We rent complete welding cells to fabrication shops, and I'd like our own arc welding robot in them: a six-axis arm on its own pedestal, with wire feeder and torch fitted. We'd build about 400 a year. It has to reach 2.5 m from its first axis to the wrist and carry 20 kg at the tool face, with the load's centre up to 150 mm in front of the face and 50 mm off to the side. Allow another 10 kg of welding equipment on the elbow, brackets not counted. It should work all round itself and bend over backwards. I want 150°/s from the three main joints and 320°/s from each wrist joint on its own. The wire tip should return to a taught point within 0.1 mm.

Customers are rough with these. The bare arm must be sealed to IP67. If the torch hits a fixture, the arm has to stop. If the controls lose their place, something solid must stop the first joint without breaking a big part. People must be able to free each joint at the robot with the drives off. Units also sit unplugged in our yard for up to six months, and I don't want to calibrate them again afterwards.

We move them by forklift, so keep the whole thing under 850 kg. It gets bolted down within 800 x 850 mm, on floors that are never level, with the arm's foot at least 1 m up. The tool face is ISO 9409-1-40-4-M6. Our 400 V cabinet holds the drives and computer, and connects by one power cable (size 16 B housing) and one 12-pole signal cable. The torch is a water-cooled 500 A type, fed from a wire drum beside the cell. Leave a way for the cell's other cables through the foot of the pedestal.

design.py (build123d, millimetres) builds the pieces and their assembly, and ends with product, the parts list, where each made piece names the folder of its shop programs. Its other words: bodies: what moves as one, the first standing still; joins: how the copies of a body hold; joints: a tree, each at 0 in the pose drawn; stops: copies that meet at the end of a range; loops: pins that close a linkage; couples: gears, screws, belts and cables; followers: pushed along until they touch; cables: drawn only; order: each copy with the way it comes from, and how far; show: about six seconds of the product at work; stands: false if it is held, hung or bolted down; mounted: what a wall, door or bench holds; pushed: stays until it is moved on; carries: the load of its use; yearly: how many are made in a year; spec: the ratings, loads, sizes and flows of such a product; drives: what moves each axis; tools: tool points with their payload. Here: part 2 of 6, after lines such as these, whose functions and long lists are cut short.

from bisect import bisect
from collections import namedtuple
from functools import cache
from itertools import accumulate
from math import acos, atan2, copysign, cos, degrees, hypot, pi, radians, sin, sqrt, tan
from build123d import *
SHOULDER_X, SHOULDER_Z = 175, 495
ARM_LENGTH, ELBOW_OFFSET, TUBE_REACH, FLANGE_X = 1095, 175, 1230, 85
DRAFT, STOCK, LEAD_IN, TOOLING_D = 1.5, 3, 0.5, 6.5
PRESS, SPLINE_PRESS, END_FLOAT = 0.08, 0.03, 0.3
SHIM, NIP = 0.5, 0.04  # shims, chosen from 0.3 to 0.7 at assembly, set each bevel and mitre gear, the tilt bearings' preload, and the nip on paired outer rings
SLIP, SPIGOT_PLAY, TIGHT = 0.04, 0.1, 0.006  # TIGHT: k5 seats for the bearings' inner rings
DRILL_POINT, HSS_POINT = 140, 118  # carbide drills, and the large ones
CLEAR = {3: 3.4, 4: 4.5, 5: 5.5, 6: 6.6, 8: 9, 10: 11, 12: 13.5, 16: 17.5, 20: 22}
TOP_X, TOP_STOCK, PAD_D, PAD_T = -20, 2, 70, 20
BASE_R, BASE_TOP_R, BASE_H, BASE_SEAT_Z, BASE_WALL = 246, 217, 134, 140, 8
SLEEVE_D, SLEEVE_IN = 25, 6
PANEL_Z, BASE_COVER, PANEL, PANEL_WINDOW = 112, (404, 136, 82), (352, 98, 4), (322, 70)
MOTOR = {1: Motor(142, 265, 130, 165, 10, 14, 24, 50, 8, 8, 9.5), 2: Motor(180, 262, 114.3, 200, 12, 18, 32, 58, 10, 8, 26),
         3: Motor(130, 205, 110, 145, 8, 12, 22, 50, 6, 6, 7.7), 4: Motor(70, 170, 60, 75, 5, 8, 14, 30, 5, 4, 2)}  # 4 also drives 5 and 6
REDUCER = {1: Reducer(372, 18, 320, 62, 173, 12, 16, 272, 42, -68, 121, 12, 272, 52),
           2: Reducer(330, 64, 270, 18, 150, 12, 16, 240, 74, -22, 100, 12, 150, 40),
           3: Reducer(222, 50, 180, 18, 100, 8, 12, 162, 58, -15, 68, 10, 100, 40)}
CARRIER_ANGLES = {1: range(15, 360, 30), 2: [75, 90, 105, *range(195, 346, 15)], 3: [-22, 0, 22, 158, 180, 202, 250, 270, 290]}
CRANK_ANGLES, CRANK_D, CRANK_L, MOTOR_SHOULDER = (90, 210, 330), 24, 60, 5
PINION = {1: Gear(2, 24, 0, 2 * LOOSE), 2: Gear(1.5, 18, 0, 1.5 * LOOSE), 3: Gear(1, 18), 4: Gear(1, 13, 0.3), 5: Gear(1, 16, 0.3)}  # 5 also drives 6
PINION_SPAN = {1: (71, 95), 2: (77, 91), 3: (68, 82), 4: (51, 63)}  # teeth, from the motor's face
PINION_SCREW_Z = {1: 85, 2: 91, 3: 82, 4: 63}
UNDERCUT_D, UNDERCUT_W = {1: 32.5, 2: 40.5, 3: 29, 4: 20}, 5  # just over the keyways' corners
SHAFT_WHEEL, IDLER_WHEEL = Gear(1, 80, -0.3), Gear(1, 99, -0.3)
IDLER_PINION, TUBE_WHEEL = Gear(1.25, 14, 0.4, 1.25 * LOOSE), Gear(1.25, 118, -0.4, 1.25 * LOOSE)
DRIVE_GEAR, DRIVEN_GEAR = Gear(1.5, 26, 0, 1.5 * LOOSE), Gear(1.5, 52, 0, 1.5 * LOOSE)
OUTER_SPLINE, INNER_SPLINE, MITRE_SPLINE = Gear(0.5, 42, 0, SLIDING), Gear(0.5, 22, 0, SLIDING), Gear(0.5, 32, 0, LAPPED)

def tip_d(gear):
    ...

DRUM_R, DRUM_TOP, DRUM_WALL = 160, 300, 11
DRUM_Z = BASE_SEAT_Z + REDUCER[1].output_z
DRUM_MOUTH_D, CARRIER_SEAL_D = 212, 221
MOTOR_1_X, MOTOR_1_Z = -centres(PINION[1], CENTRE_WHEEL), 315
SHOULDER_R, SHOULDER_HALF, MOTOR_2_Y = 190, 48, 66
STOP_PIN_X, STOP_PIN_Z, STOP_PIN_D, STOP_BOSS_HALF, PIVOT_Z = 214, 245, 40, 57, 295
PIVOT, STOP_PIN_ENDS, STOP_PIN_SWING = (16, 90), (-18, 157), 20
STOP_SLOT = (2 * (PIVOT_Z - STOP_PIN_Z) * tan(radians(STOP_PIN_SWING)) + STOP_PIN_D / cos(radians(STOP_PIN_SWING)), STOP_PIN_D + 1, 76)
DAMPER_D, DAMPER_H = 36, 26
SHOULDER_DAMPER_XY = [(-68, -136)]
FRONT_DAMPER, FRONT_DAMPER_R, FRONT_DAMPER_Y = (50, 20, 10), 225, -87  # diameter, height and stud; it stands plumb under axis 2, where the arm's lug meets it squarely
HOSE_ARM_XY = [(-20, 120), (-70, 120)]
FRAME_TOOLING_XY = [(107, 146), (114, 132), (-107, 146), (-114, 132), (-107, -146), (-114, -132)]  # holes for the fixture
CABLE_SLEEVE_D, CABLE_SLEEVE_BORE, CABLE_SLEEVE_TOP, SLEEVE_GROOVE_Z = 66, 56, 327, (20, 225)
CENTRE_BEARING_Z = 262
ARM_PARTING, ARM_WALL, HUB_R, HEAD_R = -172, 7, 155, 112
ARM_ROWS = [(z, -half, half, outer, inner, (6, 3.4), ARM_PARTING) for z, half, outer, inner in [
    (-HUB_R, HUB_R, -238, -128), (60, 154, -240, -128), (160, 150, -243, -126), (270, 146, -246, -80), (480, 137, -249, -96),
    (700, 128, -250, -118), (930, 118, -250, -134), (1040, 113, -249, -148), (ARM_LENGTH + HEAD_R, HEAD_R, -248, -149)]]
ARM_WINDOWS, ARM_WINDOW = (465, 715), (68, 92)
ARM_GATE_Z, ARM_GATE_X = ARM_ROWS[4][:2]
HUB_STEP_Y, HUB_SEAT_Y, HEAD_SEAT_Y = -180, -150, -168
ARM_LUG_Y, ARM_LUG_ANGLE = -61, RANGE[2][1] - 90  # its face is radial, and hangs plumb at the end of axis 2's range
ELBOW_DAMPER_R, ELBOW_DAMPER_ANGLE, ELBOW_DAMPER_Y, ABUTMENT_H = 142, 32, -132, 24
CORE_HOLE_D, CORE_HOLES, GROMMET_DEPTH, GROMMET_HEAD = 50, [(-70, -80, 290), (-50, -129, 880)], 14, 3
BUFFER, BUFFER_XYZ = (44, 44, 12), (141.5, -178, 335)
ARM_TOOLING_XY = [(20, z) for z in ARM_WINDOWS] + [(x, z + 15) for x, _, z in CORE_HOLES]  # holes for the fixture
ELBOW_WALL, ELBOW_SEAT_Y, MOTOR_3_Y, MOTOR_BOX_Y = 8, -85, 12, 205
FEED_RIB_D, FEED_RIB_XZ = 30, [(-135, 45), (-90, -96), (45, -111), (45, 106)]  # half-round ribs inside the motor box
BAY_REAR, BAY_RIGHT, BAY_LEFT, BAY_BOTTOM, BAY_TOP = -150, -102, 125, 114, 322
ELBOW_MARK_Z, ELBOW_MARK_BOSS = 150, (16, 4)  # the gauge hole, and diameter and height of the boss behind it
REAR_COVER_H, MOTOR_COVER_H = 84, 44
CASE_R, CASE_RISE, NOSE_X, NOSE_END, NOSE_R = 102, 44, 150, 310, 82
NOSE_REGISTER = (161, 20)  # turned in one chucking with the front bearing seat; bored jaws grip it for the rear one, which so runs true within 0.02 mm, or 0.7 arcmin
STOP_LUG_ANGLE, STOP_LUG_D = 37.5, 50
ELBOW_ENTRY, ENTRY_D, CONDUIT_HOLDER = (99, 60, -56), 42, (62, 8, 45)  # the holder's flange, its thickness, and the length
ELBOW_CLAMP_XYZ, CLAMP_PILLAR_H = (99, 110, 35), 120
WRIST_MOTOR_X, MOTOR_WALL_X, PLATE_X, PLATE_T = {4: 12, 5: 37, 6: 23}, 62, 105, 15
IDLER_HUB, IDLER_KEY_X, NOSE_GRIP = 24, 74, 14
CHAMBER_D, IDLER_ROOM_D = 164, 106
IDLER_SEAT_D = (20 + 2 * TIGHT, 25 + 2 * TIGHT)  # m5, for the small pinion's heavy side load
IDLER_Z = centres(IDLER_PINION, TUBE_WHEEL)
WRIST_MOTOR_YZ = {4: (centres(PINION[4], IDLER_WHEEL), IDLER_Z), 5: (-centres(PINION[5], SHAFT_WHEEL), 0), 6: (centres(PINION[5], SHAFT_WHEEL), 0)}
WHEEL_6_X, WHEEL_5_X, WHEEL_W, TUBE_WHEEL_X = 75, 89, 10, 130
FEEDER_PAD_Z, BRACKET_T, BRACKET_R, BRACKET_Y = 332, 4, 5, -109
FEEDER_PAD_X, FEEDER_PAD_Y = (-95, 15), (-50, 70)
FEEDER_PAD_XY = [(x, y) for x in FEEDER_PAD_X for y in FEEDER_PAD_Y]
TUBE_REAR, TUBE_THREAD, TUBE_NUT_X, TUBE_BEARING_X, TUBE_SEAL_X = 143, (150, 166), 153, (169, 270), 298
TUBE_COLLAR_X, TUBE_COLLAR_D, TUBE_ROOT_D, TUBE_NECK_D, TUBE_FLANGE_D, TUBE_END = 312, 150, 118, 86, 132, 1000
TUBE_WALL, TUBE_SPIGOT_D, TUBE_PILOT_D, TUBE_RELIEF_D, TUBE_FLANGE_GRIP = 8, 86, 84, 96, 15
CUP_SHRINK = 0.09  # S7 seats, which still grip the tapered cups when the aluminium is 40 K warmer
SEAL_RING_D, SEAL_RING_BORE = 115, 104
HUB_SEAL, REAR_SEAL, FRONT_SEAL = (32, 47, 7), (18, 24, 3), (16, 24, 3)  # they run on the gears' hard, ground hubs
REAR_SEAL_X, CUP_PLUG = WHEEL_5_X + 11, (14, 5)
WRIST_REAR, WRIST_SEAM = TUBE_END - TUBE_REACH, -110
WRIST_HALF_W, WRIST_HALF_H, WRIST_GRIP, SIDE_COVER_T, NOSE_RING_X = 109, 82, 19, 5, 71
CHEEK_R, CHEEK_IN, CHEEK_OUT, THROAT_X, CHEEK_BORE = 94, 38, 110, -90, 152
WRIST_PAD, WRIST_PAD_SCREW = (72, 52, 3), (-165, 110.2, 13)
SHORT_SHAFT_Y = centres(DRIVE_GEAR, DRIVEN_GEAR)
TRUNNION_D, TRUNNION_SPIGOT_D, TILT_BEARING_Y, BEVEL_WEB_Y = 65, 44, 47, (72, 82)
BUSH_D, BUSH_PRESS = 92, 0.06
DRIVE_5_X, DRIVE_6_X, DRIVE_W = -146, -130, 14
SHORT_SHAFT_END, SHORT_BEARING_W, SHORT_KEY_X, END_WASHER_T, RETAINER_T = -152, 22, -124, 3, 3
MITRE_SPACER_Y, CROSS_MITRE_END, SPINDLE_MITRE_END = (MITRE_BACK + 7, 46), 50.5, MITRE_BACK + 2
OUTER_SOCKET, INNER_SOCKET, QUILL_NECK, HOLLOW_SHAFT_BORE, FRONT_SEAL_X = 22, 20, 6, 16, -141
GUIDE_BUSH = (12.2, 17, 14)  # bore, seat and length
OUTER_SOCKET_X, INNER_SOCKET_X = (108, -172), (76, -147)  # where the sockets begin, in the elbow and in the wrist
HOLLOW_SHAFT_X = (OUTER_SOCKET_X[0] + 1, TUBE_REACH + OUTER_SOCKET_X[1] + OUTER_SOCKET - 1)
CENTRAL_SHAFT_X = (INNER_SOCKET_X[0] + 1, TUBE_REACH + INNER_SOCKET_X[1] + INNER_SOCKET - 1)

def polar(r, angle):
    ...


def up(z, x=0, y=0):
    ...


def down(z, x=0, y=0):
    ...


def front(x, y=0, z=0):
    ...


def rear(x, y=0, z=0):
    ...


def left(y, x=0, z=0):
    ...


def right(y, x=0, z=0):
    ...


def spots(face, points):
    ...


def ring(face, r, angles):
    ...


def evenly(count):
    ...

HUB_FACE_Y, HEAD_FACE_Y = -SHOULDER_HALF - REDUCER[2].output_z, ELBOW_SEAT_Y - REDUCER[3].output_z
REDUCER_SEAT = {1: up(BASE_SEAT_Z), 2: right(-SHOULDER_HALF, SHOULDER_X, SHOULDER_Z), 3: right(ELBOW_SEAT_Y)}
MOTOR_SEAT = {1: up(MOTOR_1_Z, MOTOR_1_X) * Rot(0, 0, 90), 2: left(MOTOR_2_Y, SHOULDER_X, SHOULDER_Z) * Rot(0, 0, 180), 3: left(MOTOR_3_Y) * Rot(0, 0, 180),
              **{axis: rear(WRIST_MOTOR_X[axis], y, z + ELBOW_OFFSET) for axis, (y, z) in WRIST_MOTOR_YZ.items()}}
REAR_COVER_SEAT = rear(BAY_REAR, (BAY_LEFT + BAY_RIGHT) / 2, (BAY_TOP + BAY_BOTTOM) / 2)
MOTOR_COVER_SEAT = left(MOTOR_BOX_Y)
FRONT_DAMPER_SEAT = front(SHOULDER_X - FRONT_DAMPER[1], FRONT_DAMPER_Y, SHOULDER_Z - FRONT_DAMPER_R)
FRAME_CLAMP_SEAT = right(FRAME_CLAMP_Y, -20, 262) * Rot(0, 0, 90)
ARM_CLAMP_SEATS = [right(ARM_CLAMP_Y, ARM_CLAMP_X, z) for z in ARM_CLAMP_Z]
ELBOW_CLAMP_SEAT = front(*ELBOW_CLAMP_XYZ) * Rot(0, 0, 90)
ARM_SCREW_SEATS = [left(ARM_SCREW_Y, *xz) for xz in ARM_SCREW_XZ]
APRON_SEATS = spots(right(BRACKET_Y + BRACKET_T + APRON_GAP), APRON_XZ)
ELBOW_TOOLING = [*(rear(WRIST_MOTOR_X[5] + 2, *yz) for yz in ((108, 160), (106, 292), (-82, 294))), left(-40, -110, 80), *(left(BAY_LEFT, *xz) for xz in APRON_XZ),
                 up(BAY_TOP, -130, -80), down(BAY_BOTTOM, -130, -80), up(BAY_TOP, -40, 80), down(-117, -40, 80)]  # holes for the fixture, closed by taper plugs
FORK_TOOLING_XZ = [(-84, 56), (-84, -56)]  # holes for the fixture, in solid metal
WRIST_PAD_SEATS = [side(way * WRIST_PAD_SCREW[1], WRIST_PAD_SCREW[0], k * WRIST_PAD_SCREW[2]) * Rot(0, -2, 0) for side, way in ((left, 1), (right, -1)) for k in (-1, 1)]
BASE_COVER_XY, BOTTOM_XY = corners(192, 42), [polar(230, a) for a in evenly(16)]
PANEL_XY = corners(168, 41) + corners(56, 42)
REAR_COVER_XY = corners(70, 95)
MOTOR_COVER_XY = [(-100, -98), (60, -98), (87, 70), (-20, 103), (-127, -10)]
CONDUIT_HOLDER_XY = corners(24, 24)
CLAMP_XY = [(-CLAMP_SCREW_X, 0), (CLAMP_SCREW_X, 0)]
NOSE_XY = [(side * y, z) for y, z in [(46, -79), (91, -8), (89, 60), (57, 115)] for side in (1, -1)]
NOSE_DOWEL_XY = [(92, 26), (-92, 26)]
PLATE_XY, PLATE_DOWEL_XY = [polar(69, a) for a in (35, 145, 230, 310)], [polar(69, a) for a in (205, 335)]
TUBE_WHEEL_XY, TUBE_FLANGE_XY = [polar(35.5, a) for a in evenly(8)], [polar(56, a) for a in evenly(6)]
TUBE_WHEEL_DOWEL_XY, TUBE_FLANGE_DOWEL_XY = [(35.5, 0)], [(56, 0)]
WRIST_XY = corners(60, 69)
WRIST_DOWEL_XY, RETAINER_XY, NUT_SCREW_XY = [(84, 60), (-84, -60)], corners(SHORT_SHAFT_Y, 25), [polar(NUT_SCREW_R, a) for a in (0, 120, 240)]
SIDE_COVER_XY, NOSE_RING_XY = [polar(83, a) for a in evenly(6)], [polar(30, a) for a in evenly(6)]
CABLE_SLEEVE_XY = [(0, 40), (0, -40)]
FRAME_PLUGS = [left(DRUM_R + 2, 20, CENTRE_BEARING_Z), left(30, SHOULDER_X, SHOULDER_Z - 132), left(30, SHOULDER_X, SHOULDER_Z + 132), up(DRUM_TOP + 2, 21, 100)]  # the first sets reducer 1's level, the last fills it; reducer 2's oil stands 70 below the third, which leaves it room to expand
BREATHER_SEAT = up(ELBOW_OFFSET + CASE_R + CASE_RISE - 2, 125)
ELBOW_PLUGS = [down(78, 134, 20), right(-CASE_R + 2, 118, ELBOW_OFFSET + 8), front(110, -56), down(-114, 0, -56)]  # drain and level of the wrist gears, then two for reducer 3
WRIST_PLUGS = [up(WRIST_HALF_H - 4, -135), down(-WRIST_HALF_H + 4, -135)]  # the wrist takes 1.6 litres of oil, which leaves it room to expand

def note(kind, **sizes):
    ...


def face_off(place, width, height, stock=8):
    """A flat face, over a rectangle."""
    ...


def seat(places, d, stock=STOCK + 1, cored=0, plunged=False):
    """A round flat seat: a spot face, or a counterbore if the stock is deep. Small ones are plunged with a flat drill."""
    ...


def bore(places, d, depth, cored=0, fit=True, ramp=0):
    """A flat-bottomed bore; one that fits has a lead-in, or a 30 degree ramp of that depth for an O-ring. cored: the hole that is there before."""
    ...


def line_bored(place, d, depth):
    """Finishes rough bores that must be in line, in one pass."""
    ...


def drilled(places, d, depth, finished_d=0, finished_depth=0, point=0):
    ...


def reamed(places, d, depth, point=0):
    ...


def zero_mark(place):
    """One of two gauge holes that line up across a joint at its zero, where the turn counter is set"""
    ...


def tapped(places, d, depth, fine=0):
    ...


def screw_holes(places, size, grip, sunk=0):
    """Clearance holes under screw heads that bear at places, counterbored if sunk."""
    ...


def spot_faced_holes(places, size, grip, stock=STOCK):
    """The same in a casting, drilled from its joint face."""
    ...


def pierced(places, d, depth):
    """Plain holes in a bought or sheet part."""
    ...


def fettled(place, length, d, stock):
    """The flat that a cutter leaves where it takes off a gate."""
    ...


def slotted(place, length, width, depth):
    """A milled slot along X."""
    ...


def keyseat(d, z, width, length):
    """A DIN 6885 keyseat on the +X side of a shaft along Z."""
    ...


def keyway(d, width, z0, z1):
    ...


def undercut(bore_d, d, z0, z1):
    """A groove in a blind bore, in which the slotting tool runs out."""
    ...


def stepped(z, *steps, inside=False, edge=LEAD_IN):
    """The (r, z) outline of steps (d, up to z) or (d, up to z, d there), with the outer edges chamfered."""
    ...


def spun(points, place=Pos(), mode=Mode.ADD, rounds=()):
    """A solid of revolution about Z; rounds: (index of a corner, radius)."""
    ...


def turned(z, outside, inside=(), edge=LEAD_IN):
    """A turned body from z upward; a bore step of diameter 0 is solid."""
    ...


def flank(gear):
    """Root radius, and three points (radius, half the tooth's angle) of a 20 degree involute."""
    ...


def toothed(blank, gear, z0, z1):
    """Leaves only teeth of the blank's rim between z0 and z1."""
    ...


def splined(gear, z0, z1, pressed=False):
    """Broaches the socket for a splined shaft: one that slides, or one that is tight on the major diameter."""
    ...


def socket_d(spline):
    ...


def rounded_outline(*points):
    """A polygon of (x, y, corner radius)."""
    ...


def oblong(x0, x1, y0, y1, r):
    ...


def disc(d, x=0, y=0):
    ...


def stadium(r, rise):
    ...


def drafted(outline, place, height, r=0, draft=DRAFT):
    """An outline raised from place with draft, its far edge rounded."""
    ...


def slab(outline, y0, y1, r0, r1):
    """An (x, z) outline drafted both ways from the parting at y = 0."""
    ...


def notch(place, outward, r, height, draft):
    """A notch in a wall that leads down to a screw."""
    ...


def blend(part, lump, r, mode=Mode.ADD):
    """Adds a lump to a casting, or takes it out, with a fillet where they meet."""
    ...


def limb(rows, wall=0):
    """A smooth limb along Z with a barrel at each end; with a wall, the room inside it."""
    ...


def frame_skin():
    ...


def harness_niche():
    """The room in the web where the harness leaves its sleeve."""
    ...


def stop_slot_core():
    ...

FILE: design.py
@cache
def frame_rooms():
    mouth_r, inner_r, roof_z = DRUM_MOUTH_D / 2, DRUM_R - DRUM_WALL, DRUM_TOP - 14
    with BuildPart() as drum:
        spun([(0, DRUM_Z - 8), (mouth_r, DRUM_Z - 8), (mouth_r, DRUM_Z + 33), (inner_r, DRUM_Z + 33), (inner_r, roof_z), (66, roof_z), (62, CENTRE_BEARING_Z - STOCK),
              (30, CENTRE_BEARING_Z - STOCK), (30, MOTOR_1_Z + 8), (0, MOTOR_1_Z + 8)], rounds=[(4, 8), (5, 6)])
        add(harness_niche())
    with BuildPart() as shoulder:
        spun([(0, STOCK), (131, STOCK), (130, -18), (121, -20), (119, -52), (84, -58), (80, -94), (30, -96), (29, -SHOULDER_HALF - MOTOR_2_Y - STOCK),
              (0, -SHOULDER_HALF - MOTOR_2_Y - STOCK)], REDUCER_SEAT[2], rounds=[(4, 8), (5, 8), (6, 8)])
        add(slab(disc(2 * SHOULDER_R - 28, SHOULDER_X, SHOULDER_Z), -14, 12, 6, 6))
        add(slab(rounded_outline((64, 310, 10), (272, 310, 20), (325, 440, 10), (64, 440, 10)), -13, 11, 6, 6))
        extrude(right(0) * centred(STOP_PIN_D + 30, 76, 12, STOP_PIN_X, PIVOT_Z), SHOULDER_HALF, both=True, mode=Mode.SUBTRACT)
    return drum.part, shoulder.part, drafted(stop_slot_core(), up(STOP_PIN_Z - STOCK, STOP_PIN_X), STOP_SLOT[2], 6)


def motor_mount(axis, cored):
    motor, face = MOTOR[min(axis, 4)], MOTOR_SEAT[axis]
    bore([face], motor.spigot, 4, cored)
    tapped(ring(face, motor.circle / 2, evenly(4)), motor.screw, 2 * motor.screw + 1)


def reducer_mount(axis, cored, thread):
    unit, face = REDUCER[axis], REDUCER_SEAT[axis]
    bore([face], unit.spigot_d, unit.spigot_t + 6, cored)
    tapped(ring(face, unit.case_r, evenly(unit.case_count)), unit.case_screw, thread)


def make_frame():
    underside = down(DRUM_Z - 5)
    with BuildPart() as frame:
        add(frame_skin())
        add(frame_rooms(), mode=Mode.SUBTRACT)
        seat([underside], 2 * DRUM_R + 6, 2 * STOCK + 1, DRUM_MOUTH_D)
        bore([underside], REDUCER[1].pilot_d, 5, DRUM_MOUTH_D)
        tapped(ring(down(DRUM_Z), REDUCER[1].screw_r, CARRIER_ANGLES[1]), REDUCER[1].screw, 23)
        seat([down(CENTRE_BEARING_Z)], 130)
        bore([down(CENTRE_BEARING_Z)], 100, 10, 60)
        bore([down(CENTRE_BEARING_Z + 10)], 92, 2, 60, fit=False)
        bore([down(CENTRE_BEARING_Z + 12)], CABLE_SLEEVE_D, 48, 60)
        seat([down(STOP_PIN_Z, STOP_PIN_X)], 90)
        slotted(down(STOP_PIN_Z, STOP_PIN_X) * Rot(0, 0, 90), *STOP_SLOT)
        reamed([front(STOP_PIN_X + 82, 0, PIVOT_Z)], PIVOT[0], 82 + PIVOT[1] / 2, HSS_POINT)
        x, y, z = FRONT_DAMPER_SEAT.position
        slotted(right(y - FRONT_DAMPER[0] / 2 - 3, x + 12, z) * Rot(0, 0, 90), 104, 24, FRONT_DAMPER[0] + 5)  # its side is the front damper's seat
        tapped([FRONT_DAMPER_SEAT], FRONT_DAMPER[2], 18)
        zero_mark(left(DRUM_R, 0, DRUM_Z + 14))
        zero_mark(left(12, SHOULDER_X, SHOULDER_Z + SHOULDER_R + 10))
        drilled([down(280, *xy) for xy in FRAME_TOOLING_XY], TOOLING_D, 44)
        face_off(up(MOTOR_1_Z, MOTOR_1_X - 1), MOTOR[1].side + 12, 2 * DRUM_R, 8)
        seat([up(MOTOR_1_Z, -45, 119)], 122, 8)
        motor_mount(1, 0)
        bore([MOTOR_SEAT[1] * up(-4)], 58, 28, fit=False)
        tapped(spots(up(MOTOR_1_Z), SHOULDER_DAMPER_XY + HOSE_ARM_XY), 8, 17)
        seat([REDUCER_SEAT[2]], REDUCER[2].flange_d + 10, cored=260)
        reducer_mount(2, 236, 25)
        face_off(FRAME_CLAMP_SEAT, 104, 48, STOCK + 1)
        tapped(spots(FRAME_CLAMP_SEAT, CLAMP_XY), 8, 12)
        seat([MOTOR_SEAT[2]], 240)
        motor_mount(2, 58)
        seat(FRAME_PLUGS, 25)
        tapped(FRAME_PLUGS, 12, 22)
    return frame.part


def kidney(r, angle, sweep, width):
    with BuildSketch() as outline:
        with BuildLine(mode=Mode.PRIVATE) as spine:
            CenterArc((0, 0), r, angle - sweep / 2, sweep)
        SlotArc(spine.wire(), width)
    return outline.face()


def arm_openings():
    """Outlines (x, z) of the cored openings in the inner and the outer face."""
    w, h = ARM_WINDOW
    inner = [oblong(-w / 2, w / 2, z - h / 2, z + h / 2, 26) for z in ARM_WINDOWS] + [disc(CORE_HOLE_D, x, z) for x, _, z in CORE_HOLES]
    outer = [oblong(-46, 46, 76, 120, 21), oblong(-44, 44, ARM_LENGTH - 86, ARM_LENGTH - 48, 18), *(Pos(0, ARM_LENGTH) * kidney(REDUCER[3].screw_r, a, 48, 36) for a in (0, 180))]
    return inner, outer


def hub_step(grown=0):
    """The open step round the lower half of the hub, where the screw heads lie."""
    with BuildSketch() as outline:
        add(oblong(-HUB_R - 40, HUB_R + 40, -HUB_R - 40, grown, 10))
        Circle(82 - grown, mode=Mode.SUBTRACT)
        fillet(outline.vertices().sort_by_distance((0, 0, 0))[:2], 14)
    return outline.face()


def arm_lug_outline():
    heel, toe = (polar(FRONT_DAMPER_R + side * 35, ARM_LUG_ANGLE) for side in (-1, 1))
    return rounded_outline((*heel, 8), (*toe, 8), (88, 240, 14), (62, 222, 14), (60, 178, 14)).mirror(Plane.XZ)


@cache
def arm_skin():
    with BuildPart() as skin:
        add(limb(ARM_ROWS))
        blend(skin, drafted(hub_step().mirror(Plane.XZ), left(-250), 250 + HUB_STEP_Y, draft=3), 3, Mode.SUBTRACT)
        add(drafted(disc(REDUCER[2].carrier_d + 6), left(ARM_PARTING), HUB_FACE_Y + 4 + STOCK - ARM_PARTING))
        add(drafted(disc(REDUCER[3].carrier_d + 10), left(ARM_PARTING, 0, ARM_LENGTH), HEAD_FACE_Y + 4 + STOCK - ARM_PARTING))
        blend(skin, [drafted(oblong(-54, 54, -26, 26, 14), pad * up(-30), 30 + STOCK, 3, 6) for pad in ARM_CLAMP_SEATS], 6)
        blend(skin, drafted(arm_lug_outline(), left(ARM_PARTING), ARM_LUG_Y - ARM_PARTING, 3), 3)
        stop_root = left(ELBOW_DAMPER_Y - 30, 0, ARM_LENGTH)
        blend(skin, drafted(kidney(ELBOW_DAMPER_R, 90, 2 * ELBOW_DAMPER_ANGLE, 46), stop_root, 30 + STOCK, 0, 3), 5)
        add(drafted(kidney(ELBOW_DAMPER_R, 90, 2 * ELBOW_DAMPER_ANGLE - 16, 41), stop_root, 30 + ABUTMENT_H, 4))  # the abutment that backs both dampers
    return skin.part


def elbow_damper_seats():
    return ring(left(ELBOW_DAMPER_Y, 0, ARM_LENGTH), ELBOW_DAMPER_R, (90 - ELBOW_DAMPER_ANGLE, 90 + ELBOW_DAMPER_ANGLE))


@cache
def arm_room():
    inner, outer = arm_openings()
    with BuildPart() as room:
        add(limb(ARM_ROWS, ARM_WALL))
        extrude(right(-100) * hub_step(ARM_WALL + 2), 160, mode=Mode.SUBTRACT)
        extrude(left(HUB_SEAT_Y - STOCK) * disc(250), 60, mode=Mode.SUBTRACT)
        extrude(left(HEAD_SEAT_Y - STOCK - 5, 0, ARM_LENGTH) * oblong(-130, 130, -130, 88, 20), 60, mode=Mode.SUBTRACT)
        extrude(right(-134) * oblong(48, 160, 155, 250, 24), -60, mode=Mode.SUBTRACT)  # a thick corner carries the lug
        for pad in ARM_CLAMP_SEATS:
            extrude([pad * disc(22, *xy) for xy in CLAMP_XY], -28, mode=Mode.SUBTRACT)
        for pad in elbow_damper_seats():
            extrude(pad * disc(30), -26, mode=Mode.SUBTRACT)
        extrude([right(-190) * outline for outline in inner], -125)
        extrude([right(-190) * outline for outline in outer], 65)
    return room.part


def spigot_face(place, d, pilot_d):
    """A joint face round a standing pilot, 4 high."""
    seat([place * up(4)], d)
    spun([(pilot_d / 2, 0), (d / 2, 0), (d / 2, 4), (pilot_d / 2 - LEAD_IN, 4), (pilot_d / 2, 4 - LEAD_IN)], place, Mode.SUBTRACT)
    note("spigot", places=[place * up(4)], d=pilot_d, outer=d, depth=4)


def make_lower_arm():
    with BuildPart() as arm:
        add(arm_skin())
        add(arm_room(), mode=Mode.SUBTRACT)
        spigot_face(left(HUB_FACE_Y), REDUCER[2].carrier_d + 10, REDUCER[2].pilot_d - SLIP)
        spigot_face(left(HEAD_FACE_Y, 0, ARM_LENGTH), REDUCER[3].flange_d + 6, REDUCER[3].pilot_d - SLIP)
        seat(elbow_damper_seats(), DAMPER_D + 0.5, ABUTMENT_H + 1)
        tapped(elbow_damper_seats(), 8, 17)
        screw_holes(ring(right(HUB_SEAT_Y), REDUCER[2].screw_r, CARRIER_ANGLES[2]), REDUCER[2].screw, HUB_FACE_Y - HUB_SEAT_Y, 32)
        screw_holes(ring(right(HEAD_SEAT_Y, 0, ARM_LENGTH), REDUCER[3].screw_r, CARRIER_ANGLES[3]), REDUCER[3].screw, HEAD_FACE_Y - HEAD_SEAT_Y, 10)
        for pad in ARM_CLAMP_SEATS:
            face_off(pad, 108, 52, STOCK + 1)
            tapped(spots(pad, CLAMP_XY), 8, 12)
        drilled([right(-250, 0, ARM_LENGTH + 12)], 14, 14)
        drilled(spots(right(-250), ARM_TOOLING_XY), TOOLING_D, 20)
        seat(ARM_SCREW_SEATS, 13)
        tapped([*ARM_SCREW_SEATS, front(*BUFFER_XYZ) * up(2)], 6, 12)
        zero_mark(left(-79, 0, 280))
        zero_mark(up(ARM_LENGTH + HEAD_R, 0, -168))
        fettled(left(ARM_PARTING - 2, ARM_GATE_X - 8.5, ARM_GATE_Z) * Rot(0, 0, 92.5), 60, 20, 40)
    return arm.part


def motor_box_outline(inset=0):
    """The box round motor 3, as (x, z)."""
    x0, x1, z0, z1 = -143 + inset, 103 - inset, -119 + inset, 114 - inset
    return rounded_outline((x0, z0, 105 - inset), (x1, z0, 36 - inset), (x1, z1, 36 - inset), (x0, z1, 36 - inset))


@cache
def elbow_skin():
    with BuildPart() as skin:
        add(slab(oblong(BAY_REAR - 40, 84, BAY_BOTTOM - 2, BAY_TOP + 2, 30), BAY_RIGHT, BAY_LEFT, 22, 22))
        split(bisect_by=Plane.YZ.offset(BAY_REAR - STOCK))
        blend(skin, slab(motor_box_outline(), ELBOW_SEAT_Y + 12, MOTOR_BOX_Y + STOCK, 16, 0), 10)
        add(slab(oblong(-140, 100, 40, 150, 20), ELBOW_SEAT_Y + 16, BAY_LEFT - 14, 8, 8))
        with BuildPart(mode=Mode.PRIVATE) as gear_case:
            extrude(front(44, 0, ELBOW_OFFSET) * stadium(CASE_R + 1, CASE_RISE), NOSE_X + STOCK - 44)
            fillet(gear_case.faces().sort_by(Axis.X)[0].edges(), 10)
        blend(skin, gear_case.part, 3)
        add(drafted(disc(REDUCER[3].flange_d + 8), right(0), STOCK - ELBOW_SEAT_Y))
        add(drafted(disc(STOP_LUG_D + 6, *polar(ELBOW_DAMPER_R, STOP_LUG_ANGLE)), right(0), -ELBOW_DAMPER_Y - 6, 5))
        add(drafted(oblong(68, 96, 152, 272, 9), right(0), 104, 5))
        add(drafted(kidney(ELBOW_DAMPER_R + 7, STOP_LUG_ANGLE + 18, 32, 62), right(0), CASE_R - 1, 6))  # the lug's root, and the pocket that keeps it thin
        add(drafted(disc(38, *polar(ELBOW_DAMPER_R + 7, STOP_LUG_ANGLE + 20)).mirror(Plane.XZ), left(-CASE_R - 2), 34, 8, 5), mode=Mode.SUBTRACT)
        for x in FEEDER_PAD_X:
            blend(skin, slab(oblong(x - 16, x + 16, BAY_TOP - 16, FEEDER_PAD_Z + 5, 7), -66, 86, 4, 4), 4)
    return skin.part


@cache
def elbow_rooms():
    tube_axis = front(MOTOR_WALL_X + STOCK, 0, ELBOW_OFFSET)
    with BuildPart() as motors:
        add(slab(motor_box_outline(ELBOW_WALL), -40, MOTOR_BOX_Y - 14, 8, 6))
        extrude(right(MOTOR_BOX_Y - 20) * motor_box_outline(24), -20 - STOCK)
        extrude(front(36, 0, ELBOW_OFFSET) * stadium(CASE_R - 4, CASE_RISE), 100, mode=Mode.SUBTRACT)
        add(drafted(disc(166), left(-45), 45 + MOTOR_3_Y + STOCK), mode=Mode.SUBTRACT)
        extrude(front(BAY_REAR - STOCK) * oblong(BAY_RIGHT + ELBOW_WALL, BAY_LEFT - ELBOW_WALL, BAY_BOTTOM + 15, BAY_TOP - 17, 16), WRIST_MOTOR_X[5] + 2 - BAY_REAR + STOCK)
        add([drafted(disc(88), MOTOR_SEAT[axis] * up(-32), 32 + STOCK) for axis in WRIST_MOTOR_YZ], mode=Mode.SUBTRACT)
        extrude(up(80) * oblong(-126, 0, -20, 96, 20), 60)
        add(drafted(disc(ELBOW_MARK_BOSS[0]), left(BAY_RIGHT, 0, ELBOW_MARK_Z), ELBOW_WALL + ELBOW_MARK_BOSS[1], 2), mode=Mode.SUBTRACT)  # keeps the gauge hole blind
        # the risers stand on the reducer's wall: ribs feed the cover's rim from there, and the clamp's bosses and the conduit's pad run up to it
        extrude([right(MOTOR_BOX_Y) * rib for rib in discs(FEED_RIB_D, FEED_RIB_XZ)], MOTOR_BOX_Y - ELBOW_SEAT_Y, mode=Mode.SUBTRACT)
        extrude([place * stadium(11, ELBOW_CLAMP_XYZ[1] - ELBOW_SEAT_Y) for place in spots(ELBOW_CLAMP_SEAT, CLAMP_XY)], -14, mode=Mode.SUBTRACT)
        half = CONDUIT_HOLDER[0] / 2
        extrude(front(*ELBOW_ENTRY) * oblong(ELBOW_SEAT_Y - ELBOW_ENTRY[1], half, -half, half, 7), -GROMMET_DEPTH - 2, mode=Mode.SUBTRACT)
    with BuildPart() as gears:
        with BuildSketch(Plane(tube_axis)) as pocket:
            add([disc(94), disc(IDLER_ROOM_D - 2 * STOCK, 0, IDLER_Z), *(disc(36, *yz) for yz in WRIST_MOTOR_YZ.values())])
        extrude(pocket.sketch, NOSE_X - MOTOR_WALL_X)
        extrude(front(PLATE_X + STOCK, 0, ELBOW_OFFSET) * disc(CHAMBER_D - 2 * STOCK), NOSE_X - PLATE_X)
    with BuildPart() as oil:
        spun([(0, STOCK), (77, STOCK), (75, -34), (46, -38), (44, -80), (24, -82), (23, ELBOW_SEAT_Y - MOTOR_3_Y - STOCK), (0, ELBOW_SEAT_Y - MOTOR_3_Y - STOCK)],
             REDUCER_SEAT[3], rounds=[(2, 3), (3, 6), (4, 6)])
    return motors.part, gears.part, oil.part


def make_elbow_housing():
    joint, ledge, wall = (front(x, 0, ELBOW_OFFSET) for x in (NOSE_X, PLATE_X, MOTOR_WALL_X))
    shafts = [(0, 0), (0, IDLER_Z)]
    with BuildPart() as housing:
        add(elbow_skin())
        add(elbow_rooms(), mode=Mode.SUBTRACT)
        face_off(MOTOR_COVER_SEAT * Pos(-20, 0), 250, 240, STOCK + 1)
        bore([MOTOR_COVER_SEAT], 168, 16, 156, fit=False)
        seat([MOTOR_SEAT[3]], 166)
        motor_mount(3, 46)
        bore([MOTOR_SEAT[3] * up(-4)], 52, 13, 46, fit=False)
        tapped(spots(MOTOR_COVER_SEAT, MOTOR_COVER_XY), 5, 11)
        seat([REDUCER_SEAT[3]], REDUCER[3].flange_d + 5, 45, 150)
        reducer_mount(3, 150, 22)
        face_off(joint * Pos(0, CASE_RISE / 2), 212, 256, 2 * STOCK)
        bore([joint], CHAMBER_D, NOSE_X - PLATE_X, 90, fit=False)
        bore([joint * Pos(0, IDLER_Z)], IDLER_ROOM_D, NOSE_X - MOTOR_WALL_X - STOCK, IDLER_ROOM_D - 2 * STOCK, fit=False)
        seat([wall * Pos(0, IDLER_Z)], IDLER_ROOM_D)
        seat([wall], 50)
        bore(spots(wall, shafts), 42, 12)
        bore(spots(wall * up(-12), shafts), 34, 2, fit=False)
        tapped(spots(ledge, PLATE_XY), 6, 13)
        reamed(spots(ledge, PLATE_DOWEL_XY) + spots(joint, NOSE_DOWEL_XY), 6, 8)
        tapped(spots(joint, NOSE_XY), 8, 22)
        face_off(REAR_COVER_SEAT, 236, 220, 2 * STOCK)
        for axis in WRIST_MOTOR_YZ:
            seat([MOTOR_SEAT[axis]], 88, 16 if axis == 6 else STOCK + 1)
            motor_mount(axis, 0)
            bore([MOTOR_SEAT[axis] * up(-4)], 30, MOTOR_WALL_X + STOCK - WRIST_MOTOR_X[axis] - 3, fit=False)
        tapped(spots(REAR_COVER_SEAT, REAR_COVER_XY), 5, 11)
        seat([up(FEEDER_PAD_Z, x, y) for x in FEEDER_PAD_X for y in range(FEEDER_PAD_Y[0], FEEDER_PAD_Y[1] + 1, 30)], 50, 6, plunged=True)
        tapped(spots(up(FEEDER_PAD_Z), FEEDER_PAD_XY), 8, 19)
        for plug in [BREATHER_SEAT, *ELBOW_PLUGS]:
            seat([plug], 25, 7)
            tapped([plug], 12, 26)
        drilled(ELBOW_PLUGS[2:], 8, 42)
        seat([front(*ELBOW_ENTRY)], 2 * ENTRY_D)
        bore([front(*ELBOW_ENTRY)], ENTRY_D, GROMMET_DEPTH + 4, fit=False)
        tapped(spots(front(*ELBOW_ENTRY), CONDUIT_HOLDER_XY), 5, 10)
        seat(spots(ELBOW_CLAMP_SEAT, CLAMP_XY), 25)
        tapped(spots(ELBOW_CLAMP_SEAT, CLAMP_XY), 8, 17)
        drilled(ELBOW_TOOLING + APRON_SEATS, TOOLING_D, 52)
        tapped(ELBOW_TOOLING, 8, 11, fine=1)
        tapped(APRON_SEATS, 8, 11)
        zero_mark(right(BAY_RIGHT, 0, ELBOW_MARK_Z))
    return housing.part

@cache
def nose_skin():
    sections = [(NOSE_X - STOCK, CASE_R + 1, CASE_RISE), (NOSE_X + 16, CASE_R, CASE_RISE - 3), (195, 96, 20), (240, 90, 7), (NOSE_END + STOCK, NOSE_R, 1)]
    with BuildPart() as skin:
        loft([up(z) * stadium(r, rise) for z, r, rise in sections[:2]])
        loft([up(z) * stadium(r, rise) for z, r, rise in sections[1:]])
        add([notch(up(NOSE_X + NOSE_GRIP + 2, x, y), Vector(x, y - min(max(y, 0), CASE_RISE)), 8, NOSE_END - NOSE_X, 1) for x, y in NOSE_XY], mode=Mode.SUBTRACT)
    return skin.part


def nose_room():
    with BuildPart() as room:
        spun([(0, NOSE_X - STOCK), (55, NOSE_X - STOCK), (55, 200), (70, 212), (68, 252), (55, 262), (55, NOSE_END + STOCK), (0, NOSE_END + STOCK)], rounds=[(3, 8), (4, 8)])
    return room.part


def nose_bore():
    return stepped(NOSE_X, (126, TUBE_BEARING_X[0]), (125 - CUP_SHRINK, TUBE_BEARING_X[0] + 23), (116, TUBE_BEARING_X[1]), (130 - CUP_SHRINK, TUBE_SEAL_X), (140, NOSE_END), inside=True)


def nose_register():
    d, length = NOSE_REGISTER
    return [(NOSE_R + 10, NOSE_END - length), (d / 2, NOSE_END - length), (d / 2, NOSE_END - LEAD_IN), (d / 2 - LEAD_IN, NOSE_END)]


def make_elbow_nose():
    with BuildPart() as nose:
        add(nose_skin())
        add(nose_room(), mode=Mode.SUBTRACT)
        spun(nose_bore() + nose_register()[::-1] + [(200, NOSE_END - NOSE_REGISTER[1]), (200, NOSE_X)], mode=Mode.INTERSECT)
        spot_faced_holes(spots(up(NOSE_X + NOSE_GRIP), NOSE_XY), 8, NOSE_GRIP)
        reamed(spots(down(NOSE_X), [(y, -z) for y, z in NOSE_DOWEL_XY]), 6, 9)
        zero_mark(left(NOSE_REGISTER[0] / 2, 0, NOSE_END - 8))
    return nose.part


def tube_cast_line():
    """The outside that stays as cast, from the collar to the wrist flange."""
    return [(TUBE_COLLAR_D / 2 + STOCK, 332), (TUBE_ROOT_D / 2, 362), (TUBE_ROOT_D / 2 - 4, 620), (TUBE_NECK_D / 2, 860), (TUBE_NECK_D / 2, TUBE_END - 22), (TUBE_FLANGE_D / 2 + STOCK, TUBE_END - 18)]


@cache
def tube_skin():
    journals = [(0, TUBE_REAR - STOCK), (48, TUBE_REAR - STOCK), (51, 286), (55, 290), (55, 304), (TUBE_COLLAR_D / 2 + STOCK, TUBE_COLLAR_X - STOCK)]
    with BuildPart() as skin:
        spun(journals + tube_cast_line() + [(TUBE_FLANGE_D / 2 + STOCK, TUBE_END + 4 + STOCK), (0, TUBE_END + 4 + STOCK)], rounds=[(7, 40), (8, 2000), (9, 2000), (10, 5)])
    return skin.part


def tube_room():
    root_r, neck_r = TUBE_ROOT_D / 2 - TUBE_WALL, TUBE_NECK_D / 2 - TUBE_WALL
    with BuildPart() as room:
        spun([(0, TUBE_REAR - STOCK), (28, TUBE_REAR - STOCK), (28, 165), (36, 185), (37, 280), (root_r, 330), (root_r - 4, 620), (neck_r, 860), (neck_r, TUBE_END + 4 + STOCK), (0, TUBE_END + 4 + STOCK)])
    return room.part


def tube_turned_lines():
    """The turned rear end (wheel spigot, M90x2, bearing seats, seat of the seal ring, collar) and front end (flange, pilot)."""
    return (stepped(TUBE_REAR, (TUBE_SPIGOT_D - SLIP / 2, TUBE_THREAD[0]), (90, TUBE_THREAD[1]), (87, TUBE_THREAD[1] + 5), (90 + TIGHT, TUBE_BEARING_X[1] - 6),
                    (95 + 4 * TIGHT, TUBE_BEARING_X[1] + 24), (SEAL_RING_BORE + PRESS, TUBE_COLLAR_X), (TUBE_COLLAR_D, 345))[:-1],
            stepped(TUBE_END - 25, (TUBE_FLANGE_D, TUBE_END), (TUBE_PILOT_D - SLIP, TUBE_END + 4))[1:])


def make_arm_tube():
    rear_line, front_line = tube_turned_lines()
    with BuildPart() as tube:
        add(tube_skin())
        add(tube_room(), mode=Mode.SUBTRACT)
        spun([(0, TUBE_REAR), *rear_line, *front_line, (0, TUBE_END + 4)], mode=Mode.INTERSECT)
        tapped(spots(down(TUBE_REAR), TUBE_WHEEL_XY), 6, 19)
        reamed(spots(down(TUBE_REAR), TUBE_WHEEL_DOWEL_XY) + spots(up(TUBE_END), TUBE_FLANGE_DOWEL_XY), 6, 8)
        back = TUBE_END - TUBE_FLANGE_GRIP
        spun([(TUBE_RELIEF_D / 2, back - 10), (TUBE_RELIEF_D / 2, back), (TUBE_FLANGE_D / 2 - LEAD_IN, back), (TUBE_FLANGE_D / 2 + LEAD_IN, back + 2 * LEAD_IN), (TUBE_FLANGE_D, back - 10)], mode=Mode.SUBTRACT)
        screw_holes(spots(up(TUBE_END), TUBE_FLANGE_XY), 8, TUBE_FLANGE_GRIP)
        zero_mark(left(TUBE_COLLAR_D / 2, 0, TUBE_COLLAR_X + 10))
    return tube.part


@cache
def wrist_case_skin():
    length = WRIST_SEAM - WRIST_REAR + STOCK
    with BuildPart() as skin:
        add(drafted(oblong(-WRIST_HALF_W, WRIST_HALF_W, -WRIST_HALF_H, WRIST_HALF_H, 32), rear(WRIST_SEAM + STOCK), length - 4, 24, 2))
        blend(skin, drafted(disc(TUBE_FLANGE_D + 8), rear(WRIST_REAR + 30), 30 + STOCK, draft=5), 4)
        add(drafted(centred(2 * (WRIST_HALF_W + WRIST_PAD[2]), WRIST_PAD[1], 6), rear(WRIST_SEAM + STOCK), WRIST_PAD[0] + STOCK, 2.5, 2))
        for y, z in WRIST_XY:
            blend(skin, drafted(oblong(-14, 14, -22, 22, 13), front(WRIST_REAR - 5, y, z + copysign(9, z)), length - 19, 2), 3, Mode.SUBTRACT)
    return skin.part


@cache
def wrist_case_room():
    depth = WRIST_SEAM - WRIST_REAR - 28 + STOCK
    with BuildPart() as room:
        add(drafted(oblong(-WRIST_HALF_W + 6, WRIST_HALF_W - 6, -WRIST_HALF_H + 12, WRIST_HALF_H - 12, 30), rear(WRIST_SEAM + STOCK), depth, 12, 2))
        add(drafted(disc(76), front(WRIST_REAR), DRIVE_5_X - WRIST_REAR + STOCK, 2, 2), mode=Mode.SUBTRACT)
        for y, z in WRIST_XY:
            add(drafted(oblong(-40, 40, -30, 30, 18), front(WRIST_REAR, y + copysign(19, y), z + copysign(10, z)), 130), mode=Mode.SUBTRACT)
    return room.part


def make_wrist_case():
    with BuildPart() as case:
        add(wrist_case_skin())
        add(wrist_case_room(), mode=Mode.SUBTRACT)
        face_off(front(WRIST_SEAM), 224, 170, STOCK + 1)
        seat([front(DRIVE_5_X)], 76)
        bore([front(DRIVE_5_X)], 55, 20)
        bore([front(DRIVE_5_X - 20)], HUB_SEAL[1], 8)
        bore([front(DRIVE_5_X - 28)], 42, 22, fit=False)
        reamed(spots(front(WRIST_SEAM), WRIST_DOWEL_XY), 6, 9)
        seat([rear(WRIST_REAR)], TUBE_FLANGE_D + 8)
        bore([rear(WRIST_REAR)], TUBE_PILOT_D, 5)
        bore([rear(WRIST_REAR + 5)], 42, 30, fit=False)
        tapped(spots(rear(WRIST_REAR), TUBE_FLANGE_XY), 8, 21)
        reamed([rear(WRIST_REAR, *yz) for yz in TUBE_FLANGE_DOWEL_XY], 6, 9)
        spot_faced_holes(spots(rear(WRIST_SEAM - WRIST_GRIP), WRIST_XY), 8, WRIST_GRIP, 5)
        for plug in WRIST_PLUGS:
            seat([plug], 25, 5)
            tapped([plug], 12, 14)
        tapped(WRIST_PAD_SEATS, 6, 11)
    return case.part


@cache
def fork_skin():
    with BuildPart() as skin:
        loft([front(WRIST_SEAM - STOCK) * oblong(-WRIST_HALF_W, WRIST_HALF_W, -WRIST_HALF_H, WRIST_HALF_H, 32), front(0) * oblong(-99, 99, -CHEEK_R + 2, CHEEK_R - 2, 20)])
        add(slab(rounded_outline((WRIST_SEAM - 20, -WRIST_HALF_H + 1, 0), (10, -CHEEK_R + 1, 0), (10, CHEEK_R - 1, 0), (WRIST_SEAM - 20, WRIST_HALF_H - 1, 0)), -120, 120, 0, 0), mode=Mode.INTERSECT)
        add(slab(disc(2 * CHEEK_R), -CHEEK_OUT - STOCK, CHEEK_OUT + STOCK, 4, 4))
    return skin.part


@cache
def fork_room():
    floor_y, mouth_y = TILT_BEARING_Y + 10 + STOCK, CHEEK_OUT + STOCK
    line = [(36, floor_y), (CHEEK_BORE / 2 - STOCK, floor_y), (CHEEK_BORE / 2 - STOCK, mouth_y), (0, mouth_y)]
    with BuildPart() as room:
        extrude(up(-CHEEK_R - 6) * oblong(THROAT_X, CHEEK_R + 20, -CHEEK_IN, CHEEK_IN, 6), 2 * CHEEK_R + 12)
        spun([(r, -y) for r, y in line[::-1]] + line, left(0))
    return room.part


def make_wrist_fork():
    seam, shafts = rear(WRIST_SEAM), [(-SHORT_SHAFT_Y, 0), (SHORT_SHAFT_Y, 0)]
    with BuildPart() as fork:
        add(fork_skin())
        add(fork_room(), mode=Mode.SUBTRACT)
        face_off(seam, 224, 170, 2 * STOCK)
        bore(spots(seam, shafts), 35, SHORT_BEARING_W + SHIM - NIP)
        bore(spots(seam * up(-SHORT_BEARING_W), shafts), 31, 35, fit=False)
        bore([seam], 42, 12 + END_FLOAT)
        bore([seam * up(-12)], 34, 2, fit=False)
        tapped(spots(seam, WRIST_XY), 8, 22)
        reamed([rear(WRIST_SEAM, *yz) for yz in WRIST_DOWEL_XY], 6, 8)
        tapped(spots(seam, RETAINER_XY), 4, 9)
        for cheek in (left(0), right(0)):
            seat([cheek * up(CHEEK_OUT)], 2 * CHEEK_R, cored=CHEEK_BORE - 2 * STOCK)
            bore([cheek * up(CHEEK_OUT)], CHEEK_BORE, CHEEK_OUT - TILT_BEARING_Y - 10, 72, ramp=2)
            bore([cheek * up(TILT_BEARING_Y + 10)], BUSH_D - 0.8, 20, 72, fit=False)
            tapped(spots(cheek * up(CHEEK_OUT), SIDE_COVER_XY), 4, 10)
        line_bored(right(-TILT_BEARING_Y - 10), BUSH_D, 2 * TILT_BEARING_Y + 21)
        zero_mark(up(CHEEK_R - 1, 0, CHEEK_IN + 10))
        drilled(spots(left(CHEEK_OUT), FORK_TOOLING_XZ) + spots(right(-CHEEK_OUT), FORK_TOOLING_XZ), TOOLING_D, CHEEK_OUT - CHEEK_IN + 2)
    return fork.part


Cover = namedtuple("Cover", "outline height edge draft screws grip ribs", defaults=[()])
COVER_WALL = 5
COVERS = {
    "base": Cover(lambda inset: oblong(inset - BASE_COVER[0] / 2, BASE_COVER[0] / 2 - inset, inset - BASE_COVER[1] / 2, BASE_COVER[1] / 2 - inset, 20 - inset),
                  BASE_COVER[2] + STOCK, 9, 2, BASE_COVER_XY, 21),
    "rear": Cover(lambda inset: oblong(inset - 113, 113 - inset, inset - 105, 105 - inset, 42 - inset), REAR_COVER_H, 28, 6, REAR_COVER_XY, 10, (-30, 0, 30)),
    "motor": Cover(lambda inset: motor_box_outline(inset + 5).mirror(Plane.XZ), MOTOR_COVER_H, 18, 4, MOTOR_COVER_XY, 10)}


def screw_notches(cover, r, z):
    rim = cover.outline(0).outer_wire()
    return [notch(up(z, x, y), rim.closest_points((x, y, 0))[0] - Vector(x, y), r, cover.height, 2) for x, y in cover.screws]


def cover_skin(name):
    cover = COVERS[name]
    with BuildPart() as skin:
        add(drafted(cover.outline(0), up(-STOCK), cover.height + STOCK, cover.edge, cover.draft))
        add(screw_notches(cover, 7, cover.grip + 2), mode=Mode.SUBTRACT)
        for y in cover.ribs:
            add(drafted(centred(140, 12, 5.5, 0, y), up(cover.height - 1), 5, 2, 10))
    return skin.part


def cover_room(name):
    cover = COVERS[name]
    roof = COVER_WALL + (STOCK + 4 if name == "base" else 0)
    with BuildPart() as room:
        add(drafted(cover.outline(COVER_WALL), up(-STOCK), cover.height + STOCK - roof, cover.edge - COVER_WALL, cover.draft))
        add(screw_notches(cover, 7 + COVER_WALL, -STOCK - 1), mode=Mode.SUBTRACT)
    return room.part


def cover_body(name):
    cover, size = COVERS[name], COVERS[name].outline(0).bounding_box()
    add(cover_skin(name))
    add(cover_room(name), mode=Mode.SUBTRACT)
    face_off(down(0, size.center().X, size.center().Y), size.size.X + 6, size.size.Y + 6, STOCK + 1)
    spot_faced_holes(spots(up(cover.grip), cover.screws), 5, cover.grip)


def make_base_cover():
    face, (w, h) = up(BASE_COVER[2]), PANEL_WINDOW
    with BuildPart() as cover:
        cover_body("base")
        face_off(face, BASE_COVER[0], BASE_COVER[1], STOCK + 1)
        extrude(face * oblong(-w / 2, w / 2, -h / 2, h / 2, 7), -12, mode=Mode.SUBTRACT)
        note("window", places=[face], outline=oblong(-w / 2, w / 2, -h / 2, h / 2, 7), depth=12)
        tapped(spots(face, PANEL_XY), 5, 11)
    return cover.part


def make_rear_cover():
    with BuildPart() as cover:
        cover_body("rear")
    return cover.part


def make_motor_cover():
    with BuildPart() as cover:
        cover_body("motor")
    return cover.part


# ================================================================ turned and milled pieces
def make_guide_sleeve():
    with BuildPart() as sleeve:
        turned(-SLEEVE_IN, [(SLEEVE_D + SLIP, 0), (SLEEVE_D - 2 * SPIGOT_PLAY, SLEEVE_IN)], [(CLEAR[16], SLEEVE_IN)])
    return sleeve.part


def make_levelling_pad():
    with BuildPart() as pad:
        turned(0, [(PAD_D, PAD_T)], [(CLEAR[16], PAD_T)])
    return pad.part


def grooved(d, bore_d, z):
    """Steps up to and through the groove for a 2.5 mm O-ring that seals in bore_d."""
    return [(d, z - 1.7), (bore_d - 4, z + 1.7)]


def make_cable_sleeve():
    d, length = CABLE_SLEEVE_D - SPIGOT_PLAY, CABLE_SLEEVE_TOP - BASE_SEAT_Z - REDUCER[1].rear_z
    with BuildPart() as sleeve:
        turned(-6, [(92, 0), *(step for z in SLEEVE_GROOVE_Z for step in grooved(d, CABLE_SLEEVE_D, z)), (d, length)], [(CABLE_SLEEVE_BORE, length)])
        screw_holes(spots(down(-6), CABLE_SLEEVE_XY), 5, 6)
    return sleeve.part


def make_seal_ring():
    start = TUBE_BEARING_X[1] + 23
    with BuildPart() as seal_ring:  # the hard track for the tube seal, and the front bearing's shoulder
        turned(start, [(110, start + 5.5, SEAL_RING_D), (SEAL_RING_D, TUBE_COLLAR_X)], [(SEAL_RING_BORE, TUBE_COLLAR_X)])
    return seal_ring.part


def make_stop_pin():
    """It swings in its slot, so that axis 1 passes 180 degrees each way before the base's lug stops it. In a crash it bends at 8 kNm and is then replaced:
    it takes 4.2 kJ before it would clear the lug, and the stretched arm brings 2.7 kJ at full load and speed."""
    with BuildPart() as pin:
        turned(STOP_PIN_ENDS[0], [(STOP_PIN_D, STOP_PIN_ENDS[1])], edge=2)
        drilled([front(STOP_PIN_D / 2)], PIVOT[0] + 0.1, STOP_PIN_D + 1)
    return pin.part


def neck_d(gear):
    """Under the roots, so that the hob runs out."""
    return round(2 * flank(gear)[0] - 0.3, 1)


def pinion(axis):
    size = min(axis, 4)
    motor, gear, (z0, z1) = MOTOR[size], PINION[axis], PINION_SPAN[size]
    with BuildPart() as body:
        turned(MOTOR_SHOULDER, [(motor.shaft + motor.key + 5, motor.reach + 5), (neck_d(gear), z0), (tip_d(gear), z1)],
               [(motor.shaft, motor.reach + 1), (CLEAR[motor.end_screw], PINION_SCREW_Z[size])] + [(16, z1)] * (PINION_SCREW_Z[size] < z1))
        toothed(body, gear, z0, z1)
        undercut(motor.shaft, UNDERCUT_D[size], motor.reach - 1 - UNDERCUT_W, motor.reach - 1)
        keyway(motor.shaft, motor.key, MOTOR_SHOULDER, motor.reach - 3)
    return body.part


def make_pinion_1():
    return pinion(1)


def make_pinion_2():
    return pinion(2)


def make_pinion_3():
    return pinion(3)


def make_pinion_4():
    return pinion(4)


def make_wrist_pinion():
    return pinion(5)


def make_idler_shaft():
    z0, z1 = TUBE_WHEEL_X - 1, TUBE_WHEEL_X + 17
    with BuildPart() as shaft:
        turned(MOTOR_WALL_X - 12, [(IDLER_SEAT_D[0], MOTOR_WALL_X + IDLER_HUB), (30, PLATE_X), (IDLER_SEAT_D[1], PLATE_X + 12),
                                   (tip_d(IDLER_PINION), z0 - 4, neck_d(IDLER_PINION)), (neck_d(IDLER_PINION), z0), (tip_d(IDLER_PINION), z1)])
        keyseat(20, IDLER_KEY_X, 6, 16)
        toothed(shaft, IDLER_PINION, z0, z1)
    return shaft.part


def make_idler_wheel():
    with BuildPart() as wheel:
        turned(0, [(29, 2), (tip_d(IDLER_WHEEL), 2 + WHEEL_W), (34, IDLER_HUB)], [(20, IDLER_HUB)])
        toothed(wheel, IDLER_WHEEL, 2, 2 + WHEEL_W)
        keyway(20, 6, 0, IDLER_HUB)
    return wheel.part


def seal_track(d, end, ramp):
    """Steps of a hub that a lip seal runs on, with the cone that opens the lip."""
    return [(d, end - ramp), (d, end, d - ramp / 2)]


def make_wheel_6():
    socket, end = INNER_SOCKET_X[0], REAR_SEAL_X + 7
    with BuildPart() as wheel:
        turned(MOTOR_WALL_X - 12, [(20 + TIGHT, MOTOR_WALL_X), (25, WHEEL_6_X), (tip_d(SHAFT_WHEEL), WHEEL_6_X + WHEEL_W), (40, WHEEL_5_X - 1), (23, WHEEL_5_X), (20 + TIGHT, WHEEL_5_X + 7),
                                   *seal_track(REAR_SEAL[0], end, 4)], [(CUP_PLUG[0], socket), (socket_d(INNER_SPLINE), socket + INNER_SOCKET), (13, end)])
        toothed(wheel, SHAFT_WHEEL, WHEEL_6_X, WHEEL_6_X + WHEEL_W)
        splined(INNER_SPLINE, socket, socket + INNER_SOCKET, pressed=True)
    return wheel.part


def make_wheel_5():
    socket, end = OUTER_SOCKET_X[0], TUBE_REAR + 3
    stop = HOLLOW_SHAFT_X[0] + OUTER_SOCKET + QUILL_NECK  # the socket's teeth reach over the hollow shaft's neck, and stop its rear shoulder
    with BuildPart() as wheel:
        turned(WHEEL_5_X, [(tip_d(SHAFT_WHEEL), WHEEL_5_X + WHEEL_W), (60, PLATE_X - 1), (40, PLATE_X), (35 + TIGHT, PLATE_X + PLATE_T), *seal_track(HUB_SEAL[0], end, 6)],
               [(32, WHEEL_5_X + 7), (28, WHEEL_5_X + 9), (REAR_SEAL[1], REAR_SEAL_X + REAR_SEAL[2]), (22.6, socket), (socket_d(OUTER_SPLINE), stop), (23, end)])
        toothed(wheel, SHAFT_WHEEL, WHEEL_5_X, WHEEL_5_X + WHEEL_W)
        splined(OUTER_SPLINE, socket, stop, pressed=True)
    return wheel.part


def make_tube_wheel():
    end = TUBE_THREAD[0] - 1
    with BuildPart() as wheel:
        turned(TUBE_WHEEL_X, [(tip_d(TUBE_WHEEL), TUBE_WHEEL_X + 16), (100, end)], [(42, TUBE_REAR - 8), (HUB_SEAL[1], TUBE_REAR), (TUBE_SPIGOT_D, end)])
        screw_holes(spots(down(TUBE_WHEEL_X), TUBE_WHEEL_XY), 6, TUBE_REAR - TUBE_WHEEL_X)
        drilled(spots(down(TUBE_WHEEL_X), TUBE_WHEEL_DOWEL_XY), 6.2, TUBE_REAR - TUBE_WHEEL_X + 1)
        toothed(wheel, TUBE_WHEEL, TUBE_WHEEL_X, TUBE_WHEEL_X + 16)
    return wheel.part


def bearing_plate_outline():
    with BuildSketch() as outline:
        add([disc(CHAMBER_D - 6), disc(68, 0, IDLER_Z)])
        fillet([v for v in outline.vertices() if 60 < v.Y < IDLER_Z - 1], 12)
    return outline.face()


def make_bearing_plate():
    with BuildPart() as plate:
        extrude(bearing_plate_outline(), PLATE_T, dir=(0, 0, 1))
        bore([down(0)], 55, 10 + END_FLOAT)
        bore([down(10)], 48, PLATE_T - 9, fit=False)
        bore([down(0, 0, IDLER_Z)], 47, 12 + END_FLOAT)
        bore([down(12, 0, IDLER_Z)], 40, PLATE_T - 11, fit=False)
        screw_holes([down(0, *xy) for xy in PLATE_XY], 6, PLATE_T)
        reamed([down(0, *xy) for xy in PLATE_DOWEL_XY], 6, 9)
    return plate.part


def quill(spline, span, socket, hole=0):
    """A long shaft of drawn stock, splined at both ends, with a neck behind each spline for the hob."""
    length, d, run_out = span[1] - span[0], tip_d(spline), socket + QUILL_NECK
    with BuildPart() as shaft:
        turned(0, [(d, socket), (neck_d(spline), run_out), (d, length - run_out), (neck_d(spline), length - socket), (d, length)])
        if hole:
            pierced([up(length)], hole, length)
            bore([up(length)], *GUIDE_BUSH[1:])
        toothed(shaft, spline, 0, socket)
        toothed(shaft, spline, length - socket, length)
    return shaft.part


def make_hollow_shaft():
    return quill(OUTER_SPLINE, HOLLOW_SHAFT_X, OUTER_SOCKET, HOLLOW_SHAFT_BORE)


def make_central_shaft():
    return quill(INNER_SPLINE, CENTRAL_SHAFT_X, INNER_SOCKET)


def make_guide_bush():
    hole, d, length = GUIDE_BUSH
    with BuildPart() as bush:  # in the hollow shaft's front end, it holds the central shaft within 0.1 of the axis while the wrist goes on
        turned(-length, [(d + PRESS, 0)], [(hole, 0)])
    return bush.part


def make_drive_gear_5():
    socket, end, track = OUTER_SOCKET_X[1], DRIVE_5_X + DRIVE_W, HUB_SEAL[0]
    stop = socket - QUILL_NECK  # the socket's teeth reach over the hollow shaft's neck, and stop its front shoulder
    with BuildPart() as gear:
        turned(socket - 8, [(track - 3, socket - 2, track), (track, DRIVE_5_X - 20), (35 + TIGHT, DRIVE_5_X), (tip_d(DRIVE_GEAR), end)],
               [(23, stop), (socket_d(OUTER_SPLINE), socket + OUTER_SOCKET), (22.6, FRONT_SEAL_X - FRONT_SEAL[2]), (FRONT_SEAL[1], end - 5), (26, end)])
        toothed(gear, DRIVE_GEAR, DRIVE_5_X, end)
        splined(OUTER_SPLINE, stop, socket + OUTER_SOCKET)
    return gear.part


def make_drive_gear_6():
    start, end, track = INNER_SOCKET_X[1], WRIST_SEAM + 12, FRONT_SEAL[0]
    with BuildPart() as gear:
        turned(start, [(track - 1.5, start + 3, track), (track, DRIVE_6_X - 7), (17 + TIGHT, DRIVE_6_X - 2), (19.4, DRIVE_6_X), (tip_d(DRIVE_GEAR), DRIVE_6_X + DRIVE_W),
                       (25, WRIST_SEAM), (20 + TIGHT, end)], [(socket_d(INNER_SPLINE), start + INNER_SOCKET), (CUP_PLUG[0], end)])
        toothed(gear, DRIVE_GEAR, DRIVE_6_X, DRIVE_6_X + DRIVE_W)
        splined(INNER_SPLINE, start, start + INNER_SOCKET)
    return gear.part


def make_driven_gear():
    length = WRIST_SEAM - SHORT_SHAFT_END
    with BuildPart() as gear:  # the teeth lie off the middle: turned over, it serves the other axis
        turned(0, [(23, 7), (tip_d(DRIVEN_GEAR), 19), (23, length)], [(15, length)])
        toothed(gear, DRIVEN_GEAR, 7, 19)
        keyway(15, 5, 0, length)
    return gear.part


def make_mitre_spacer():
    with BuildPart() as spacer_ring:  # as long as the shoulder between the outer rings
        turned(MITRE_SPACER_Y[0], [(28.5, MITRE_SPACER_Y[1])], [(25.1, MITRE_SPACER_Y[1])], 0.3)
    return spacer_ring.part


def make_end_washer():
    with BuildPart() as washer:
        turned(0, [(21, END_WASHER_T)], [(CLEAR[5], END_WASHER_T)], 0.3)
    return washer.part


def make_tilt_bush():
    shoulder, d = TILT_BEARING_Y + 10, BUSH_D + BUSH_PRESS
    with BuildPart() as bush:  # the seat of a tilt bearing and its seal in the line-bored fork
        turned(CHEEK_IN, [(d - 1, CHEEK_IN + 3, d), (d, shoulder), (99, shoulder + 3)], [(80, TILT_BEARING_Y), (85, shoulder + 3)])
    return bush.part
